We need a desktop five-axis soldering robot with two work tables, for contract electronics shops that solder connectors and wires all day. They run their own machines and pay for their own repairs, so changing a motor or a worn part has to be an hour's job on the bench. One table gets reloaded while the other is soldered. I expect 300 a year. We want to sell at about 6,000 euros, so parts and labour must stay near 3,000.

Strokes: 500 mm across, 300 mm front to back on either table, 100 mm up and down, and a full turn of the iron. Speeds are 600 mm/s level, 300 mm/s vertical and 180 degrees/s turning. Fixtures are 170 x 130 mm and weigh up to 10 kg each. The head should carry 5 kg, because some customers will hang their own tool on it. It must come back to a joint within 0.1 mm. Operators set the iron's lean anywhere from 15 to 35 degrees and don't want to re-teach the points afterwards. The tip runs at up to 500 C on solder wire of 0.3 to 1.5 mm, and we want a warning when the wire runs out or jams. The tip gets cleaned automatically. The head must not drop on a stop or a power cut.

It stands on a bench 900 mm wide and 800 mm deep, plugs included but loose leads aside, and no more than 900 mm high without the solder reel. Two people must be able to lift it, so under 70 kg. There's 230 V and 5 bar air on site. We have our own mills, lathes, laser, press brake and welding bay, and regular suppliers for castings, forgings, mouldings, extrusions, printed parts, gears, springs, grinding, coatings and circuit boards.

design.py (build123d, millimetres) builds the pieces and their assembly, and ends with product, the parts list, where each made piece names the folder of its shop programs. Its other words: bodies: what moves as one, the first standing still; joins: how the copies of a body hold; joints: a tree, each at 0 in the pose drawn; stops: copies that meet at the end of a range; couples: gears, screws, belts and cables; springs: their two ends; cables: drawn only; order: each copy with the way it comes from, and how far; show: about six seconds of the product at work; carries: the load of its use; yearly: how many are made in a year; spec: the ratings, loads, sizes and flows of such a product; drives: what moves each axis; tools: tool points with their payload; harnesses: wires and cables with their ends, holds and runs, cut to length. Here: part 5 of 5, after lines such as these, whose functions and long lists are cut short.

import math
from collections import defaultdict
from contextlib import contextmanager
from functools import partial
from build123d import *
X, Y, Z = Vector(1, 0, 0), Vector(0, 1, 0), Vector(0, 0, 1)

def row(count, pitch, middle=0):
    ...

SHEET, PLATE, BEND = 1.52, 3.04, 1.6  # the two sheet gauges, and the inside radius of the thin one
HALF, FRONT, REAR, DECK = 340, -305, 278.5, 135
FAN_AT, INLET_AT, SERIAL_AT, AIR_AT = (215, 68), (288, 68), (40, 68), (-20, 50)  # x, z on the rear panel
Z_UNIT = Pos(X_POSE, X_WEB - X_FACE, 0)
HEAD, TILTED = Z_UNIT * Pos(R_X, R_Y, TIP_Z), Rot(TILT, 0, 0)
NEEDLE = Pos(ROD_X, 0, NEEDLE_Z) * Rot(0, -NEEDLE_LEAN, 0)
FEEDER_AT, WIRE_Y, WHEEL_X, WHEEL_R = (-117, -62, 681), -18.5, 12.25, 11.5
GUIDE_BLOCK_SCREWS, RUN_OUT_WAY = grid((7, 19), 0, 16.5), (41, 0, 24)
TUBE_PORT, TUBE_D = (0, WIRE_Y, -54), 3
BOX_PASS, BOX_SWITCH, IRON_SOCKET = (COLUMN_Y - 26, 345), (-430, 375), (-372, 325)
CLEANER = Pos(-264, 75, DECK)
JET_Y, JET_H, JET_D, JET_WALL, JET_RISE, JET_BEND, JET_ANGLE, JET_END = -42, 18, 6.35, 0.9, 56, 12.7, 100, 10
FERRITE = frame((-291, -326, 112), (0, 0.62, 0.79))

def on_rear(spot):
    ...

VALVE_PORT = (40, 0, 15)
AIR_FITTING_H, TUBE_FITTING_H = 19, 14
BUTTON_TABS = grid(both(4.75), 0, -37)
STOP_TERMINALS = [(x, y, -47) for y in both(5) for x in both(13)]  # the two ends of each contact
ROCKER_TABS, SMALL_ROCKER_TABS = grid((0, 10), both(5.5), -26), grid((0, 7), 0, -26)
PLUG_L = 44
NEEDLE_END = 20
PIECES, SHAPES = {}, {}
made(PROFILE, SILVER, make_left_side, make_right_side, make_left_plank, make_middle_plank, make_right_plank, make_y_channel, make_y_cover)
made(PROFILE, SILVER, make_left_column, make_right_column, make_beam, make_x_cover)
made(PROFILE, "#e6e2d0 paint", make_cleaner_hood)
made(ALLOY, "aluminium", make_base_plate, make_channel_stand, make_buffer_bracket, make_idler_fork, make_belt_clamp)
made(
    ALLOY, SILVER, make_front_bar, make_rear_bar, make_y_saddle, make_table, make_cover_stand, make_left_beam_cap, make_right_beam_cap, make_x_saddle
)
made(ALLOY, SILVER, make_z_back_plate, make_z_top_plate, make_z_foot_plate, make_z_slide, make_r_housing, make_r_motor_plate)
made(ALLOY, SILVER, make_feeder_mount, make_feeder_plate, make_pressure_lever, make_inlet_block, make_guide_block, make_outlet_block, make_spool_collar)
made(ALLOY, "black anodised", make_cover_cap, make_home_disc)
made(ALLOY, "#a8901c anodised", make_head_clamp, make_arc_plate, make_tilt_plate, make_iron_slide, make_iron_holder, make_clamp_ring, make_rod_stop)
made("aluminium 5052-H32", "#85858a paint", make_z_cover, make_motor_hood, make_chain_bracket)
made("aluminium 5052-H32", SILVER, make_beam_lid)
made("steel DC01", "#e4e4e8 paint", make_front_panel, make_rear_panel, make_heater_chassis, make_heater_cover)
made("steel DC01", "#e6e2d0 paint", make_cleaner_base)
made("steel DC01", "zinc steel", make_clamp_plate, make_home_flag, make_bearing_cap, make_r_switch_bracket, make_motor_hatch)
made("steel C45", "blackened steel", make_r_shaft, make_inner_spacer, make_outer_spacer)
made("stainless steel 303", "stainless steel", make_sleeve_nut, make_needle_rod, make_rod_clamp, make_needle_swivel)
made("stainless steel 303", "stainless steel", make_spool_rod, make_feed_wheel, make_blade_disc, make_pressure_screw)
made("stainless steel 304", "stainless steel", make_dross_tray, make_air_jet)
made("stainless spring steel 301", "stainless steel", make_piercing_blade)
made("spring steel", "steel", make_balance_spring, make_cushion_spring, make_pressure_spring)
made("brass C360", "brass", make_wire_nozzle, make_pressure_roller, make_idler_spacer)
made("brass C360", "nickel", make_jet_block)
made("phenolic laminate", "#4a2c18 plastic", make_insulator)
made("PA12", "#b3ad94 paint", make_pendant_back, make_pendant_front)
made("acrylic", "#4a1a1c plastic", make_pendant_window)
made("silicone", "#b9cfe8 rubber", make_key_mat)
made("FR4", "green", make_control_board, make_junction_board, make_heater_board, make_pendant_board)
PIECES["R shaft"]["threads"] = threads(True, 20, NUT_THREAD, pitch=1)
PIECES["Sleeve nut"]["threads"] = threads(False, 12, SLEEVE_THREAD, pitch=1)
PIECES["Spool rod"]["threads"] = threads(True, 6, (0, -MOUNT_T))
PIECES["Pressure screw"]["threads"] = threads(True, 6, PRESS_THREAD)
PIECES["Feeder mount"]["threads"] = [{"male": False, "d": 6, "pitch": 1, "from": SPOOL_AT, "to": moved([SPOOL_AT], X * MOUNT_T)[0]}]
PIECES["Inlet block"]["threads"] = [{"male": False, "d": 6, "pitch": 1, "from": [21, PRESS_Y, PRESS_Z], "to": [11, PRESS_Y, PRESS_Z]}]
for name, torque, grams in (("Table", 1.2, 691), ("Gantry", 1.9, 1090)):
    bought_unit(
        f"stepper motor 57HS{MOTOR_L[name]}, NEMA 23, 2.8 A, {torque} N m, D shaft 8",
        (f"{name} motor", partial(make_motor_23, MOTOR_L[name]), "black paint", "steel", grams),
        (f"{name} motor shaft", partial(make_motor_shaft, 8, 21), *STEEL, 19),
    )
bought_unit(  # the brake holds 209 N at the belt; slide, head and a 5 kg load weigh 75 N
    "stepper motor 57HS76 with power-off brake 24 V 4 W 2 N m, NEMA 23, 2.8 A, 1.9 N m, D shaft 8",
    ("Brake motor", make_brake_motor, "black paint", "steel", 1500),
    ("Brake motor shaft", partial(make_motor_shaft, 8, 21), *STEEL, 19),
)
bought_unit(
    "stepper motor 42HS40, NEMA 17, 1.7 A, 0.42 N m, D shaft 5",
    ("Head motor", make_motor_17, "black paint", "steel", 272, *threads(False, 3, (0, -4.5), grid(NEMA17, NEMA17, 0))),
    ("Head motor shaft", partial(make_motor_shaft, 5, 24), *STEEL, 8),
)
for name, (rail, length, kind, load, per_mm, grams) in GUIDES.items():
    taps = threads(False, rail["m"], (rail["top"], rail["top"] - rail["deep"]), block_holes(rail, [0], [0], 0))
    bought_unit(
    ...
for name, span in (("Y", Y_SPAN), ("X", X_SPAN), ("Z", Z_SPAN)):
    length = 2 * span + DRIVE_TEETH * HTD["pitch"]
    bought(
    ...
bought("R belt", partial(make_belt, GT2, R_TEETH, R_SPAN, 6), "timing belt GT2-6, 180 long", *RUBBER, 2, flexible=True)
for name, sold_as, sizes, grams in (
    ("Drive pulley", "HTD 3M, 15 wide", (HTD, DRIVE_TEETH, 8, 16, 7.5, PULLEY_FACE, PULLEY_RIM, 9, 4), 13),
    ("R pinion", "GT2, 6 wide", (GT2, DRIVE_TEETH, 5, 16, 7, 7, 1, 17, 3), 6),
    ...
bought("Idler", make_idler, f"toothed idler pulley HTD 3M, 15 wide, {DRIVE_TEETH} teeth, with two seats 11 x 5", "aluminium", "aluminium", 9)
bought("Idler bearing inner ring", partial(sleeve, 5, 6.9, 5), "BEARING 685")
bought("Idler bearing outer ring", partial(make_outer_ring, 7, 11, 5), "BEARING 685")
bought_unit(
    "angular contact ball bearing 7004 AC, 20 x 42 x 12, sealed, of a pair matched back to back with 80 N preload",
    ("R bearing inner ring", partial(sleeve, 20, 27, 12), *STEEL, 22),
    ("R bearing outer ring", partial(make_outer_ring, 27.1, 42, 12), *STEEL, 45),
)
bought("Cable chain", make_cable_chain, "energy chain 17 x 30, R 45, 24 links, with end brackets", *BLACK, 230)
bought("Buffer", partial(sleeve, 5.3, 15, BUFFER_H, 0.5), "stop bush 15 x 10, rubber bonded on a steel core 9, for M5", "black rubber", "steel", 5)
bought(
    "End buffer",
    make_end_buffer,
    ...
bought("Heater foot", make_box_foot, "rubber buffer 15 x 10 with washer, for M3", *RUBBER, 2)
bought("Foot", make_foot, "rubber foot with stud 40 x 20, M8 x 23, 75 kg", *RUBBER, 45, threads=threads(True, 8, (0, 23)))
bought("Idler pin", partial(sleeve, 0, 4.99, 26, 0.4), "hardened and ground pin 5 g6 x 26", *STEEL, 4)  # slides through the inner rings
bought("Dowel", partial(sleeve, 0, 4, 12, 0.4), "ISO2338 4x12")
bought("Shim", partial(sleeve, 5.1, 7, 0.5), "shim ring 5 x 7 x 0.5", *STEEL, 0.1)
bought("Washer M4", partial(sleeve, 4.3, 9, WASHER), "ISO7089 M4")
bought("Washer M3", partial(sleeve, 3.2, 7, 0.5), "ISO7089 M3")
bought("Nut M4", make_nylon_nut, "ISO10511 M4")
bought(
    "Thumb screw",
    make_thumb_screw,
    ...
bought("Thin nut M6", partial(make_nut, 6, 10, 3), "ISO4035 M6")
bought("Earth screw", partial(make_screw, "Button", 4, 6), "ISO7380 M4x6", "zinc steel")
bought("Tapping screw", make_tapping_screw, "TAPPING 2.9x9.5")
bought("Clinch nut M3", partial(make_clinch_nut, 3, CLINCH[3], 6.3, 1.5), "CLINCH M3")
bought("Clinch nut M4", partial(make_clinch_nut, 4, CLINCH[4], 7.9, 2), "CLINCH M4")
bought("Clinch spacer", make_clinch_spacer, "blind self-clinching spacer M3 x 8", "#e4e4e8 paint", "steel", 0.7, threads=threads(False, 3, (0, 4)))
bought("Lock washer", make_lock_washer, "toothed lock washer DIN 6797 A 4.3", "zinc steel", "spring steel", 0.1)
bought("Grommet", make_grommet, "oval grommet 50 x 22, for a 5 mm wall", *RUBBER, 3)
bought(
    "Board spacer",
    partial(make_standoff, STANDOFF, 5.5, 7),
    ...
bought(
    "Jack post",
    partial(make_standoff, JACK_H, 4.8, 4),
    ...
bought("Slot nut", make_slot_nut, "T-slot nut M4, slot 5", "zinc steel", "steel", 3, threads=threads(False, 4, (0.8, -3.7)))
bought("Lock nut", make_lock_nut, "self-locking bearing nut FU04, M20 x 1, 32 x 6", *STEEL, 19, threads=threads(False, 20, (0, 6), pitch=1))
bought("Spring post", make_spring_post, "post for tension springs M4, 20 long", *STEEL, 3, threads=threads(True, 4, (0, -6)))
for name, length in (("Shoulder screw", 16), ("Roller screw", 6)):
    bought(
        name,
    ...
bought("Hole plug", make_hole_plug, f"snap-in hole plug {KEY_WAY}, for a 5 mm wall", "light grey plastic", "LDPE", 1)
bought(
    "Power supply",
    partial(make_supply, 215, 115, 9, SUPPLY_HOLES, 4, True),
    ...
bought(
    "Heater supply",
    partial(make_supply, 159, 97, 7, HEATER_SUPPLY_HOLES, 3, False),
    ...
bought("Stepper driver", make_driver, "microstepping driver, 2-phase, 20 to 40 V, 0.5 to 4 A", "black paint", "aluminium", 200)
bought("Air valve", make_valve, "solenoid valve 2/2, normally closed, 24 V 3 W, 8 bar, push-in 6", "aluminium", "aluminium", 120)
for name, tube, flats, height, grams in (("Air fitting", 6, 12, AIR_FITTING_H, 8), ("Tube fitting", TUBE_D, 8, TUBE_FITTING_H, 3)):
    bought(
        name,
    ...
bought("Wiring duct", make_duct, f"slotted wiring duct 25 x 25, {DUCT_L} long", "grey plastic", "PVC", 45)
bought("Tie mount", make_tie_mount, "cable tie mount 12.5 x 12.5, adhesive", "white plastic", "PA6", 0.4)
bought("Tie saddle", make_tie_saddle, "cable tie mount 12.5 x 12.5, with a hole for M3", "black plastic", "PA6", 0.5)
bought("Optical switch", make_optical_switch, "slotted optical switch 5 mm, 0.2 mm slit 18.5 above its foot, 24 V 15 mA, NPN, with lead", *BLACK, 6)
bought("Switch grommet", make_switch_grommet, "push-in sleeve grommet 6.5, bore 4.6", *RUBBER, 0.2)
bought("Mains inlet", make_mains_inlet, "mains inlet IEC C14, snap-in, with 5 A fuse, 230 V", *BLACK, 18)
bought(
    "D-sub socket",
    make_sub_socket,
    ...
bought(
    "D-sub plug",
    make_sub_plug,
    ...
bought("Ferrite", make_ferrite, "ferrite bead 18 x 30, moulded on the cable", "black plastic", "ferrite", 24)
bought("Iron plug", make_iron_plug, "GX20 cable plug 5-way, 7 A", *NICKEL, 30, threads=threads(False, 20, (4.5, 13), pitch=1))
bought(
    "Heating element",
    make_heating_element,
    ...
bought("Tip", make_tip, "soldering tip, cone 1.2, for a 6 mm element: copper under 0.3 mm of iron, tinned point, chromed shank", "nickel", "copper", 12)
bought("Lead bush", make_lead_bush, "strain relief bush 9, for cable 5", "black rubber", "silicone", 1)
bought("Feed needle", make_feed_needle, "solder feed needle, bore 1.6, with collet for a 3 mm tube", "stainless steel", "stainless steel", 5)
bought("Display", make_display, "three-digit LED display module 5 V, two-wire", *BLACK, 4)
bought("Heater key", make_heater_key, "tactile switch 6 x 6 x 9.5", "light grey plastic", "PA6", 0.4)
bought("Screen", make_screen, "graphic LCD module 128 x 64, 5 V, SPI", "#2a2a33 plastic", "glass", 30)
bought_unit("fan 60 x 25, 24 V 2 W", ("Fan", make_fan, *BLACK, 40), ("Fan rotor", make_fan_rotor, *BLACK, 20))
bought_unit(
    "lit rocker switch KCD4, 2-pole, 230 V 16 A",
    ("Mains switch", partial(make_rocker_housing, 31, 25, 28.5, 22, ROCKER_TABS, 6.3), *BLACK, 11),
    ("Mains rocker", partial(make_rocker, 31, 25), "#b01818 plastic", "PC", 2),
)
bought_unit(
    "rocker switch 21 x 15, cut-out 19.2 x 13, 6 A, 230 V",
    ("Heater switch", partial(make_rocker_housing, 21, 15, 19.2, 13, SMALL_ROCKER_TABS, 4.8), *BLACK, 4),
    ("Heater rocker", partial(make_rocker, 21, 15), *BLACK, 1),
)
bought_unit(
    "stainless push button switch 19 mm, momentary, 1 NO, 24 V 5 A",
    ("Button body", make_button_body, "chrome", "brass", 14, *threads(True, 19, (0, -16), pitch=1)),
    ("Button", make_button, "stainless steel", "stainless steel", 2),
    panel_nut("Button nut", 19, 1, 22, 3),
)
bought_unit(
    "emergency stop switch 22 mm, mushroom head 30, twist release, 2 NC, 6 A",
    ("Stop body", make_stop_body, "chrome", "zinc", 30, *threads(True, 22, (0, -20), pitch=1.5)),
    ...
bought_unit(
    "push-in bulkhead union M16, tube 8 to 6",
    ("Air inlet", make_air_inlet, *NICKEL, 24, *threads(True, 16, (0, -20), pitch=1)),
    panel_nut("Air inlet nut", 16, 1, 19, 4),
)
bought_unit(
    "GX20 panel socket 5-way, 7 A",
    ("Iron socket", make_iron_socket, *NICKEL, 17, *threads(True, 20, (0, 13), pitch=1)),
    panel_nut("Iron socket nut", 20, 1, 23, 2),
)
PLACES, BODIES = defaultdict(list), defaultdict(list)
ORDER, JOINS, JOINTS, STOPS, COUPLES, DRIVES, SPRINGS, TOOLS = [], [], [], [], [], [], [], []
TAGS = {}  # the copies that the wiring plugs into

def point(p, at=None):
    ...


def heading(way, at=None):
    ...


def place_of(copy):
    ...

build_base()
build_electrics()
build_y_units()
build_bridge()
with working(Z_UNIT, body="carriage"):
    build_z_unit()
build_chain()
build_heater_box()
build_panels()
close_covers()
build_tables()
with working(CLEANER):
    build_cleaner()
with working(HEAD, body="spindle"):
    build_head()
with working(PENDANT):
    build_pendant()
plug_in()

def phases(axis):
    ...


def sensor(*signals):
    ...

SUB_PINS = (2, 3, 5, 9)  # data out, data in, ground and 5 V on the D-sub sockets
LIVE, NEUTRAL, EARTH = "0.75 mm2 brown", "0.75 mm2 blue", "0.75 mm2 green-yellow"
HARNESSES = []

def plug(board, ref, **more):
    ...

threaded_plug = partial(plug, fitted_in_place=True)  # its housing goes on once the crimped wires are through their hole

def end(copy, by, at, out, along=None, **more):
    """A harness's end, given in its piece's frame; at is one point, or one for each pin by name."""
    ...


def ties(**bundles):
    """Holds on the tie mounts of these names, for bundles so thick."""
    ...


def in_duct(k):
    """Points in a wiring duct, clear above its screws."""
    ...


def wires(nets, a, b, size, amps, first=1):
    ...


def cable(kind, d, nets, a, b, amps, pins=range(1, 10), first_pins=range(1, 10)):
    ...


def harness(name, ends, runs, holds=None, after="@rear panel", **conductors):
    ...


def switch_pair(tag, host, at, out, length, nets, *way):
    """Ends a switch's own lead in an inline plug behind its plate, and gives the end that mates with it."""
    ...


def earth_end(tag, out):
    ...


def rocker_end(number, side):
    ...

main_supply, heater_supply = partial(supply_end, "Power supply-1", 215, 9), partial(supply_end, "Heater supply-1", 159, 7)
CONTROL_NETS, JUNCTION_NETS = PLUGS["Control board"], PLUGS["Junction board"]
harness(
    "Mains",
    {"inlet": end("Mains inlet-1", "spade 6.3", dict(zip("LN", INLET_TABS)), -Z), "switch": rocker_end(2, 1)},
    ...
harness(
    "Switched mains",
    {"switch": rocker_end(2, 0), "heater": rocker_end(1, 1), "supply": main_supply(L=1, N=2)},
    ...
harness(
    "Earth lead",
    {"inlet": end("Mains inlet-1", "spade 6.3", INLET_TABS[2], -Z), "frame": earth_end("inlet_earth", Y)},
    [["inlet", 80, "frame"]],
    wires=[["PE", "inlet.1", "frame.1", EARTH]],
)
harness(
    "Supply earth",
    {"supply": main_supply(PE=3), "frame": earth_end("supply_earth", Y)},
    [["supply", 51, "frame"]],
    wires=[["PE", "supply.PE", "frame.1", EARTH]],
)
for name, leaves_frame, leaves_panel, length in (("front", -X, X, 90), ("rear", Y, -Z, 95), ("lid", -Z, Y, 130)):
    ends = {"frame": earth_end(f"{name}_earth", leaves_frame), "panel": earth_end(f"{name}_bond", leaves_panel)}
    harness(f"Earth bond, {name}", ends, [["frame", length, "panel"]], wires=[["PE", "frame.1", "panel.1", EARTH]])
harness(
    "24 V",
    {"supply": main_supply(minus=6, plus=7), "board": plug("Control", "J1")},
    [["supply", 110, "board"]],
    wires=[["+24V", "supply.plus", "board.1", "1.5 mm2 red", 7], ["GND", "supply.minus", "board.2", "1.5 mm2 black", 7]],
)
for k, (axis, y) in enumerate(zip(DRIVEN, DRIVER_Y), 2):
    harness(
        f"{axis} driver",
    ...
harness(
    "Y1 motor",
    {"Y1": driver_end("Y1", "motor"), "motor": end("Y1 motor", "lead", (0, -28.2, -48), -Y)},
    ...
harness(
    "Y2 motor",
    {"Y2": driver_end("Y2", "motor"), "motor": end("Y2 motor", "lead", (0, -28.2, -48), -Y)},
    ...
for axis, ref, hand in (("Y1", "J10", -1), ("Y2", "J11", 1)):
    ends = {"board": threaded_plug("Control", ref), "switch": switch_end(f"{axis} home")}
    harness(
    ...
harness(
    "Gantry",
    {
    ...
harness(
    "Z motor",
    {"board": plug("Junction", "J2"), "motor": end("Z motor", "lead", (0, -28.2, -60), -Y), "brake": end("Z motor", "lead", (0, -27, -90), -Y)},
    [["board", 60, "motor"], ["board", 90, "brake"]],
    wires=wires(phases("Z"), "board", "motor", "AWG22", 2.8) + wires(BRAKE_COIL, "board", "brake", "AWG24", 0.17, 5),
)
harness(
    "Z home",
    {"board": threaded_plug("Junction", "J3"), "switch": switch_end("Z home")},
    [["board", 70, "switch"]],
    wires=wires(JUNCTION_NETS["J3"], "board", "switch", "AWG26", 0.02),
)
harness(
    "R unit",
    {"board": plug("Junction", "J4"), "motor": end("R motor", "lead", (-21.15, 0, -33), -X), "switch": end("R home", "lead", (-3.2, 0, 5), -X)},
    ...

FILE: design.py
harness(
    "Feeder",
    {
        "board": threaded_plug("Junction", "J5"),
        "motor": end("feed motor", "lead", (0, -21.15, -33), -Y),
        "jam": switch_pair("jam switch", TAGS["feed motor"], [-47, 106, 654.6], -X, 32, sensor("JAM")),
        "run_out": switch_pair("run-out switch", TAGS["feed motor"], [-44, 124, 707.4], -Y, 62, sensor("WIRE"), point(RUN_OUT_WAY, Z_UNIT * Pos(FEEDER_AT))),
    },
    [
        {"via": ["board", 105, "feeder"], "cover": "braid"},
        ["feeder", 50, "motor"],
        ["feeder", 42, "jam"],
        ["feeder", 75, "run_out"],
    ],
    ties(feeder=5.6),
    wires=wires(phases("FEED"), "board", "motor", "AWG24", 1.7)
    + wires(sensor("JAM"), "board", "jam", "AWG26", 0.02, 5)
    + wires(sensor("WIRE"), "board", "run_out", "AWG26", 0.02, 8),
)
PANEL_BUTTONS = ("start_1", "pause", "reset", "start_2")
harness(
    "Front panel",
    {
        "board": plug("Control", "J8"),
        **{name: end(f"Button body-{k}", "spade 2.8", dict(zip("12", BUTTON_TABS)), -Z) for k, name in enumerate(PANEL_BUTTONS, 1)},
        "stop": end("Stop contacts-1", "ferrule", dict(zip("1234", STOP_TERMINALS)), -Z),
    },
    [
        {"via": ["board", 115, "panel_left", 80, "panel_right"], "cover": "ties"},
        ["panel_left", 55, "start_1"],
        ["panel_left", 80, "pause"],
        ["panel_right", 65, "reset"],
        ["panel_right", 105, "stop"],
        ["panel_right", 150, "start_2"],
    ],
    ties(panel_left=6, panel_right=4.8),
    wires=[w for k, name in enumerate(PANEL_BUTTONS) for w in wires(CONTROL_NETS["J8"][2 * k : 2 * k + 2], "board", name, "AWG24", 0.03, 2 * k + 1)]
    + wires(CONTROL_NETS["J8"][8:], "board", "stop", "AWG24", 0.2, 9),
)
for name, ref, tag, run in (
    ("Pendant socket", "J9", "pendant socket", ["board", 150, "pendant_lead", 165, "socket"]),
    ("Serial socket", "J16", "serial socket", ["board", 130, "serial_lead", 135, "socket"]),
):
    ends = {"board": plug("Control", ref), "socket": end(tag, "solder", {str(pin): (x, 0, -5) for pin, x in zip(SUB_PINS, row(4, 2.77))}, -Z)}
    harness(name, ends, [run], ties(**{run[2]: 3.8}), cables=[cable("0.14 cable", 3.8, CONTROL_NETS[ref], "board", "socket", 0.1, SUB_PINS)])
harness(
    "Fan",
    {"board": plug("Control", "J17"), "fan": {"on": "Fan-1", "by": "lead", "at": [FAN_AT[0] - 30, REAR - 8, FAN_AT[1] - 15], "out": -X}},
    [["board", 130, "fan_front", 160, "fan_rear", 75, "fan"]],
    ties(fan_front=2.6, fan_rear=2.6),
    wires=wires(CONTROL_NETS["J17"], "board", "fan", "AWG26", 0.09),
)
harness(
    "Valve",
    {"board": plug("Control", "J15"), "coil": end("Air valve-1", "lead", (14, 0, 46), X)},
    [["board", 160, "coil"]],
    wires=wires(CONTROL_NETS["J15"], "board", "coil", "AWG24", 0.13),
)
HOSE = [{"kind": "PU hose 6x4", "d": 6, "from": "a", "to": "b"}]
harness(
    "Air supply",
    {"a": end("Air inlet-1", "fitting", (0, 0, -24), -Z), "b": end("Air valve-1", "fitting", VALVE_PORT, X)},
    [["a", 200, "b"]],
    cables=HOSE,
)
harness(
    "Air to the jet",
    {"a": end("Air valve-1", "fitting", (-VALVE_PORT[0], *VALVE_PORT[1:]), -X), "b": end("Air fitting-1", "fitting", (0, 0, AIR_FITTING_H), Z)},
    [["a", 165, "b"]],
    cables=HOSE,
)
harness(
    "Heater box",
    {
        "rocker": rocker_end(1, 0),
        "frame": earth_end("heater_earth", -X),
        "control": plug("Control", "J14"),
        "switch": end("Heater switch-1", "spade 4.8", dict(zip("12", SMALL_ROCKER_TABS)), -Z),
        "supply": heater_supply(L=1, N=2, PE=3),
        "case": earth_end("box_earth", Z),
        "board": threaded_plug("Heater", "J3"),
    },
    [
        ["rocker", 65, "heater_right"],
        ["frame", 60, "heater_right"],
        {"via": ["heater_right", 290.5, *in_duct(1), "heater_left"], "in": "Wiring duct-2"},
        {"via": ["heater_left", 140, "heater_front", 285, "heater_rear"], "cover": "sleeve"},
        ["control", 200, [-100, 52, 60], "link", 125, "heater_rear"],
        {"via": ["heater_rear", 410, [-304, 172, 75], [-324, 186, 135], [-324, 186, 310], [-345, 186, 347], "box"], "cover": "sleeve"},
        ["box", 75, "switch"],
        ["box", 95, "supply"],
        ["box", 125, "case"],
        ["box", 180, [-425, 215, 420], "board"],
    ],
    {**ties(heater_right=5.2, heater_left=6, heater_front=6, heater_rear=8.4, link=4.4), "box": {"at": [-375, 195, 350], "along": -X}},
    wires=[
        ["L2", "rocker.L", "switch.1", LIVE, 0.8],
        ["L3", "switch.2", "supply.L", LIVE, 0.8],
        ["N2", "rocker.N", "supply.N", NEUTRAL, 0.8],
        ["PE", "frame.1", "case.1", EARTH],
        ["PE", "case.1", "supply.PE", EARTH],
    ],
    cables=[cable("0.14 screened cable", 4.4, CONTROL_NETS["J14"], "control", "board", 0.01)],
)
harness(
    "Heater 24 V",
    {"supply": heater_supply(minus=5, plus=6), "board": plug("Heater", "J1")},
    [["supply", 130, "board"]],
    wires=[["+24VH", "supply.plus", "board.1", "AWG18 red", 6.3], ["0VH", "supply.minus", "board.2", "AWG18 black", 6.3]],
)
IRON_WIRES = [
    ("+24VH", "AWG20", "red", 6.3),
    ("ELEMENT", "AWG20", "black", 6.3),
    ("TC_PLUS", "AWG26", "green", 0),
    ("TC_MINUS", "AWG26", "white", 0),
    ("PE", "AWG22", "green-yellow", 0),
]
harness(
    "Iron socket",
    {
        "element": plug("Heater", "J2"),
        "couple": plug("Heater", "J4"),
        "case": earth_end("tip_earth", Z),
        "socket": end("Iron socket-1", "solder", (0, 0, -13.5), -Z, X, pitch=2.5),
    },
    [["socket", 36, "fork", 150, "element"], ["fork", 155, "couple"], ["fork", 60, "case"]],
    {"fork": {"at": [IRON_SOCKET[0], 240, IRON_SOCKET[1] + 3], "along": Y}},
    wires=[
        ["+24VH", "element.1", "socket.1", "AWG18 red", 6.3],
        ["ELEMENT", "element.2", "socket.2", "AWG18 black", 6.3],
        ["TC_PLUS", "couple.1", "socket.3", "AWG24 green"],
        ["TC_MINUS", "couple.2", "socket.4", "AWG24 white"],
        ["PE", "case.1", "socket.5", EARTH],
    ],
)
# The iron's lead slides over the spool rod; the loop that hangs behind the bridge takes up X, Z and R.
IRON_DRAPE = [
    [-5, 15, 560],
    [-45, 45, 720],
    [-58, 92, 794],
    [-40, 180, 765],
    [-22, 305, 600],
    [-30, 330, 130],
    [-170, 340, 60],
    [-300, 350, 130],
    [-335, 365, 270],
]
harness(
    "Iron lead",
    {
        "plug": {**end("Iron plug-1", "M17 5", (0, 0, 46), Z, amps=7), "on": "Iron socket-1", "drawn": "Iron plug-1", "fitted_in_place": True},
        "iron": end("Heating element-1", "lead", (0, 0, 95), Z),
    },
    [{"via": ["iron", 85, "bush", 1800, *IRON_DRAPE, "plug"], "cover": "sleeve"}],
    {"bush": {"by": "Lead bush-1", "at": point((0, 0, 0), place_of("Lead bush-1")), "along": heading(Z, HEAD * TILTED)}},
    after=None,
    wires=[[net, f"plug.{k}", f"iron.{k}", f"{size} silicone flex {colour}", amps] for k, (net, size, colour, amps) in enumerate(IRON_WIRES, 1)],
)
# The pendant's lead is 1.5 m long; its slack is coiled by hand on the bench
COIL_AT, COIL_R, COIL_TURNS, COIL_RISE = Vector(-262, -450, 3), 52, 3.5, 6
PENDANT_SLACK = [point(COIL_AT - (X * COIL_R).rotate(Axis.Z, 30 * k) + Z * COIL_RISE * k / 12) for k in range(int(12 * COIL_TURNS) + 1)]
harness(
    "Pendant lead",
    {
        name: {**end(f"D-sub plug-{k}", "D-sub 9", (0, 0, PLUG_L), Z), "on": TAGS[tag], "drawn": f"D-sub plug-{k}"}
        for k, name, tag in ((1, "robot", "pendant socket"), (2, "pendant", "pendant"))
    },
    [["pendant", 77.5, "ferrite"], {"via": ["ferrite", 1420, *PENDANT_SLACK, "robot"], "dressed": True}],
    {"ferrite": {"by": "Ferrite-1", "at": point((0, 0, 0), FERRITE), "along": heading(Z, FERRITE)}},
    after=None,
    cables=[cable("0.14 screened cable", 5, CONTROL_NETS["J9"], "robot", "pendant", 0.1, SUB_PINS, SUB_PINS)],
)

JET_TURN = Pos(0, JET_Y + JET_BEND, PLATE + JET_H - 8 + JET_RISE) * Rot(-JET_ANGLE, 0, 0)
AIR_FLOW = {"of": "air", "bar": 5, "in": point((0, 0, 8), on_rear(AIR_AT)), "out": point((0, -JET_BEND, JET_END - 2), CLEANER * JET_TURN), "bore": 2}
FEED_TUBE = [  # PTFE, with one loose turn for the Z stroke and the head's swing
    ["carriage", point((0, 0, 3), place_of("Tube fitting-1")), -Z],
    ["carriage", [-68, 50, 530], -Z],
    ["carriage", [-32, 32, 492], X],
    ["carriage", [0, 28, 530], Z],
    ["carriage", [-32, 24, 570], -X],
    ["slide", [-82, 35, 450], -Z],
    ["needle", point((0, 0, NEEDLE_END - 7), HEAD * TILTED * NEEDLE), heading(-Z, HEAD * TILTED * NEEDLE)],
]


def copies(name):
    piece = SHAPES[name]()
    return [place * piece for place in PLACES[name]]


if __name__ == "__main__":
    assembly = Compound(children=[
        *copies("Base plate"),  # Base plate
        *copies("Left side"),  # Left side
        *copies("Left column"),  # Left column
        *copies("Right side"),  # Right side
        *copies("Right column"),  # Right column
        *copies("Control board"),  # Control board
        *copies("Y channel"),  # Y channel
        *copies("Channel stand"),  # Channel stand
        *copies("Buffer bracket"),  # Buffer bracket
        *copies("Idler fork"),  # Idler fork
        *copies("Idler spacer"),  # Idler spacer
        *copies("Belt clamp"),  # Belt clamp
        *copies("Clamp plate"),  # Clamp plate
        *copies("Home flag"),  # Home flag
        *copies("Front bar"),  # Front bar
        *copies("Rear bar"),  # Rear bar
        *copies("Beam"),  # Beam
        *copies("X saddle"),  # X saddle
        *copies("Left beam cap"),  # Left beam cap
        *copies("Right beam cap"),  # Right beam cap
        *copies("X cover"),  # X cover
        *copies("Z back plate"),  # Z back plate
        *copies("Z slide"),  # Z slide
        *copies("R housing"),  # R housing
        *copies("Outer spacer"),  # Outer spacer
        *copies("Inner spacer"),  # Inner spacer
        *copies("Bearing cap"),  # Bearing cap
        *copies("R shaft"),  # R shaft
        *copies("R motor plate"),  # R motor plate
        *copies("Home disc"),  # Home disc
        *copies("R switch bracket"),  # R switch bracket
        *copies("Balance spring"),  # Balance spring
        *copies("Z top plate"),  # Z top plate
        *copies("Z foot plate"),  # Z foot plate
        *copies("Chain bracket"),  # Chain bracket
        *copies("Junction board"),  # Junction board
        *copies("Feeder plate"),  # Feeder plate
        *copies("Feed wheel"),  # Feed wheel
        *copies("Piercing blade"),  # Piercing blade
        *copies("Blade disc"),  # Blade disc
        *copies("Pressure lever"),  # Pressure lever
        *copies("Pressure roller"),  # Pressure roller
        *copies("Inlet block"),  # Inlet block
        *copies("Wire nozzle"),  # Wire nozzle
        *copies("Outlet block"),  # Outlet block
        *copies("Guide block"),  # Guide block
        *copies("Pressure spring"),  # Pressure spring
        *copies("Pressure screw"),  # Pressure screw
        *copies("Feeder mount"),  # Feeder mount
        *copies("Spool rod"),  # Spool rod
        *copies("Spool collar"),  # Spool collar
        *copies("Heater chassis"),  # Heater chassis
        *copies("Heater board"),  # Heater board
        *copies("Front panel"),  # Front panel
        *copies("Rear panel"),  # Rear panel
        *copies("Left plank"),  # Left plank
        *copies("Middle plank"),  # Middle plank
        *copies("Right plank"),  # Right plank
        *copies("Motor hatch"),  # Motor hatch
        *copies("Beam lid"),  # Beam lid
        *copies("Motor hood"),  # Motor hood
        *copies("Z cover"),  # Z cover
        *copies("Heater cover"),  # Heater cover
        *copies("Y saddle"),  # Y saddle
        *copies("Cover stand"),  # Cover stand
        *copies("Cover cap"),  # Cover cap
        *copies("Y cover"),  # Y cover
        *copies("Table"),  # Table
        *copies("Cleaner base"),  # Cleaner base
        *copies("Cleaner hood"),  # Cleaner hood
        *copies("Jet block"),  # Jet block
        *copies("Air jet"),  # Air jet
        *copies("Dross tray"),  # Dross tray
        *copies("Tilt plate"),  # Tilt plate
        *copies("Cushion spring"),  # Cushion spring
        *copies("Iron holder"),  # Iron holder
        *copies("Iron slide"),  # Iron slide
        *copies("Clamp ring"),  # Clamp ring
        *copies("Insulator"),  # Insulator
        *copies("Sleeve nut"),  # Sleeve nut
        *copies("Needle rod"),  # Needle rod
        *copies("Rod stop"),  # Rod stop
        *copies("Rod clamp"),  # Rod clamp
        *copies("Needle swivel"),  # Needle swivel
        *copies("Arc plate"),  # Arc plate
        *copies("Head clamp"),  # Head clamp
        *copies("Pendant back"),  # Pendant back
        *copies("Pendant board"),  # Pendant board
        *copies("Key mat"),  # Key mat
        *copies("Pendant front"),  # Pendant front
        *copies("Pendant window"),  # Pendant window
        *copies("Tie mount"),  # Tie mount
        *copies("Tie saddle"),  # Tie saddle
        *copies("Lock washer"),  # Lock washer
        *copies("Earth screw"),  # Earth screw
        *copies("Foot"),  # Foot
        *copies("Slot nut"),  # Slot nut
        *copies("Power supply"),  # Power supply
        *copies("Washer M4"),  # Washer M4
        *copies("Stepper driver"),  # Stepper driver
        *copies("Board spacer"),  # Board spacer
        *copies("Air valve"),  # Air valve
        *copies("Wiring duct"),  # Wiring duct
        *copies("Y rail"),  # Y rail
        *copies("Y block"),  # Y block
        *copies("Buffer"),  # Buffer
        *copies("End buffer"),  # End buffer
        *copies("Switch grommet"),  # Switch grommet
        *copies("Optical switch"),  # Optical switch
        *copies("Table motor"),  # Table motor
        *copies("Table motor shaft"),  # Table motor shaft
        *copies("Drive pulley"),  # Drive pulley
        *copies("Idler"),  # Idler
        *copies("Idler bearing inner ring"),  # Idler bearing inner ring
        *copies("Idler bearing outer ring"),  # Idler bearing outer ring
        *copies("Shim"),  # Shim
        *copies("Idler pin"),  # Idler pin
        *copies("Y belt"),  # Y belt
        *copies("Hole plug"),  # Hole plug
        *copies("Grommet"),  # Grommet
        *copies("X rail"),  # X rail
        *copies("X block"),  # X block
        *copies("Gantry motor"),  # Gantry motor
        *copies("Gantry motor shaft"),  # Gantry motor shaft
        *copies("X belt"),  # X belt
        *copies("Dowel"),  # Dowel
        *copies("Z rail"),  # Z rail
        *copies("Z block"),  # Z block
        *copies("Spring post"),  # Spring post
        *copies("Brake motor"),  # Brake motor
        *copies("Brake motor shaft"),  # Brake motor shaft
        *copies("Z belt"),  # Z belt
        *copies("R bearing outer ring"),  # R bearing outer ring
        *copies("R bearing inner ring"),  # R bearing inner ring
        *copies("Lock nut"),  # Lock nut
        *copies("R pulley"),  # R pulley
        *copies("Head motor"),  # Head motor
        *copies("Head motor shaft"),  # Head motor shaft
        *copies("R pinion"),  # R pinion
        *copies("R belt"),  # R belt
        *copies("Clinch nut M4"),  # Clinch nut M4
        *copies("Roller screw"),  # Roller screw
        *copies("Shoulder screw"),  # Shoulder screw
        *copies("Tube fitting"),  # Tube fitting
        *copies("Thin nut M6"),  # Thin nut M6
        *copies("Cable chain"),  # Cable chain
        *copies("Clinch nut M3"),  # Clinch nut M3
        *copies("Clinch spacer"),  # Clinch spacer
        *copies("Display"),  # Display
        *copies("Heater key"),  # Heater key
        *copies("Heater switch"),  # Heater switch
        *copies("Heater rocker"),  # Heater rocker
        *copies("Iron socket"),  # Iron socket
        *copies("Iron socket nut"),  # Iron socket nut
        *copies("Heater supply"),  # Heater supply
        *copies("Washer M3"),  # Washer M3
        *copies("Button body"),  # Button body
        *copies("Button"),  # Button
        *copies("Button nut"),  # Button nut
        *copies("Stop body"),  # Stop body
        *copies("Stop head"),  # Stop head
        *copies("Stop nut"),  # Stop nut
        *copies("Stop contacts"),  # Stop contacts
        *copies("Mains switch"),  # Mains switch
        *copies("Mains rocker"),  # Mains rocker
        *copies("D-sub socket"),  # D-sub socket
        *copies("Jack post"),  # Jack post
        *copies("Fan"),  # Fan
        *copies("Fan rotor"),  # Fan rotor
        *copies("Nut M4"),  # Nut M4
        *copies("Mains inlet"),  # Mains inlet
        *copies("Air inlet"),  # Air inlet
        *copies("Air inlet nut"),  # Air inlet nut
        *copies("Heater foot"),  # Heater foot
        *copies("Air fitting"),  # Air fitting
        *copies("Thumb screw"),  # Thumb screw
        *copies("Iron rail"),  # Iron rail
        *copies("Iron block"),  # Iron block
        *copies("Heating element"),  # Heating element
        *copies("Tip"),  # Tip
        *copies("Lead bush"),  # Lead bush
        *copies("Feed needle"),  # Feed needle
        *copies("Screen"),  # Screen
        *copies("Tapping screw"),  # Tapping screw
        *copies("D-sub plug"),  # D-sub plug
        *copies("Ferrite"),  # Ferrite
        *copies("Iron plug"),  # Iron plug
        *copies("Button screw M3x4"),  # Button screw M3x4
        *copies("Button screw M3x5"),  # Button screw M3x5
        *copies("Button screw M3x6"),  # Button screw M3x6
        *copies("Button screw M3x8"),  # Button screw M3x8
        *copies("Button screw M4x35"),  # Button screw M4x35
        *copies("Button screw M4x8"),  # Button screw M4x8
        *copies("Cap screw M2x6"),  # Cap screw M2x6
        *copies("Cap screw M3x10"),  # Cap screw M3x10
        *copies("Cap screw M3x12"),  # Cap screw M3x12
        *copies("Cap screw M3x14"),  # Cap screw M3x14
        *copies("Cap screw M3x16"),  # Cap screw M3x16
        *copies("Cap screw M3x20"),  # Cap screw M3x20
        *copies("Cap screw M3x30"),  # Cap screw M3x30
        *copies("Cap screw M3x40"),  # Cap screw M3x40
        *copies("Cap screw M3x8"),  # Cap screw M3x8
        *copies("Cap screw M4x10"),  # Cap screw M4x10
        *copies("Cap screw M4x12"),  # Cap screw M4x12
        *copies("Cap screw M4x14"),  # Cap screw M4x14
        *copies("Cap screw M4x16"),  # Cap screw M4x16
        *copies("Cap screw M4x20"),  # Cap screw M4x20
        *copies("Cap screw M4x30"),  # Cap screw M4x30
        *copies("Cap screw M5x12"),  # Cap screw M5x12
        *copies("Cap screw M5x16"),  # Cap screw M5x16
        *copies("Cap screw M5x20"),  # Cap screw M5x20
        *copies("Cap screw M5x8"),  # Cap screw M5x8
        *copies("Cap screw M6x16"),  # Cap screw M6x16
        *copies("Cap screw M8x20"),  # Cap screw M8x20
        *copies("Cap screw M8x30"),  # Cap screw M8x30
        *copies("Countersunk screw M3x10"),  # Countersunk screw M3x10
        *copies("Countersunk screw M3x6"),  # Countersunk screw M3x6
        *copies("Countersunk screw M4x16"),  # Countersunk screw M4x16
        *copies("Set screw M3x4"),  # Set screw M3x4
        *copies("Set screw M4x4"),  # Set screw M4x4
        *copies("Set screw M4x8"),  # Set screw M4x8
    ])

product = {
    "name": "Desktop five-axis soldering robot",
    "yearly": 300,
    "pieces": {name: PIECES[name] for name in PLACES},
    "bodies": dict(BODIES),
    "joins": JOINS,
    # Buttons and rockers, and what is set once and locked (belt tension, needle's aim, wire pressure, collars), have no joints
    "joints": JOINTS,
    "stops": STOPS,
    "couples": COUPLES,
    "springs": SPRINGS,
    "drives": DRIVES,  # peak: the motor's holding torque; rated: what is left of it at full speed
    "tools": TOOLS,
    # Rails: 230 V 2.5 A from the fused inlet, by the right rocker to the main supply and on by the left rocker to the heater box.
    # Main supply, 24 V 14.6 A: through a 10 A fuse, two 16 A stop relays in series and a soft-start transistor, then a 3 A fuse for each of
    # six drivers; +24VF (1.5 A fuse) for switches, brake, valve, fan, 5 V and 3.3 V. All fuses sit in holders.
    # X, Y1, Y2 and Z motors run at 2.8 A rms (4 A peak), R and feeder at 1.7 A rms, each over four cores; no encoders.
    # Home, run-out and jam switches and the four buttons reach optocouplers.
    # Each contact of the stop button drops one relay, and the processor reads the voltage behind both before it starts again.
    # The first contact also enables the heater; the second feeds the Z brake (0.17 A) over two cores of the head's signal cable.
    # Heater supply, 24 V 6.5 A: the heater board switches it to the element and reads the thermocouple over the iron lead.
    # Its cut-out needs no processor: a second transistor opens on a stop, and latches open at 545 C, on a broken thermocouple,
    # or after 80 s of full heat, which is what a shorted one calls for.
    "harnesses": HARNESSES,
    "cables": [{"d": TUBE_D, "finish": "white plastic", "through": FEED_TUBE}],
    "order": ORDER,
    "show": [
        {"move": {"X": -293, "Y2": 160}, "seconds": 0.9},
        {"move": {"Z": -67}, "seconds": 0.35},
        {"move": {"Z": 0}, "seconds": 0.35},
        {"move": {"X": -190, "Y1": -30, "R": 90}, "seconds": 0.6},
        {"move": {"Z": -88}, "seconds": 0.45},
        {"move": {"Y1": 40, "feed": 180}, "seconds": 0.7, "steady": True},
        {"move": {"Z": -30}, "seconds": 0.3},
        {"move": {"X": 60, "Y1": -200, "R": -90}, "seconds": 1.1},
        {"move": {"Z": -88}, "seconds": 0.3},
        {"move": {"X": 150, "feed": 360}, "seconds": 0.7, "steady": True},
        {"move": {"Z": 0}, "seconds": 0.45},
        {"move": {"X": 0, "Y1": 0, "Y2": 0, "R": 0}, "seconds": 0.7},
    ],
    "carries": [{"on": [f"Table-{k}"], "newtons": 100} for k in (1, 2)],
    "spec": {"grams": 60000, "volts": 230, "watts": 450, "hot": {"Heating element-1": 500}, "flows": [AIR_FLOW]},
}
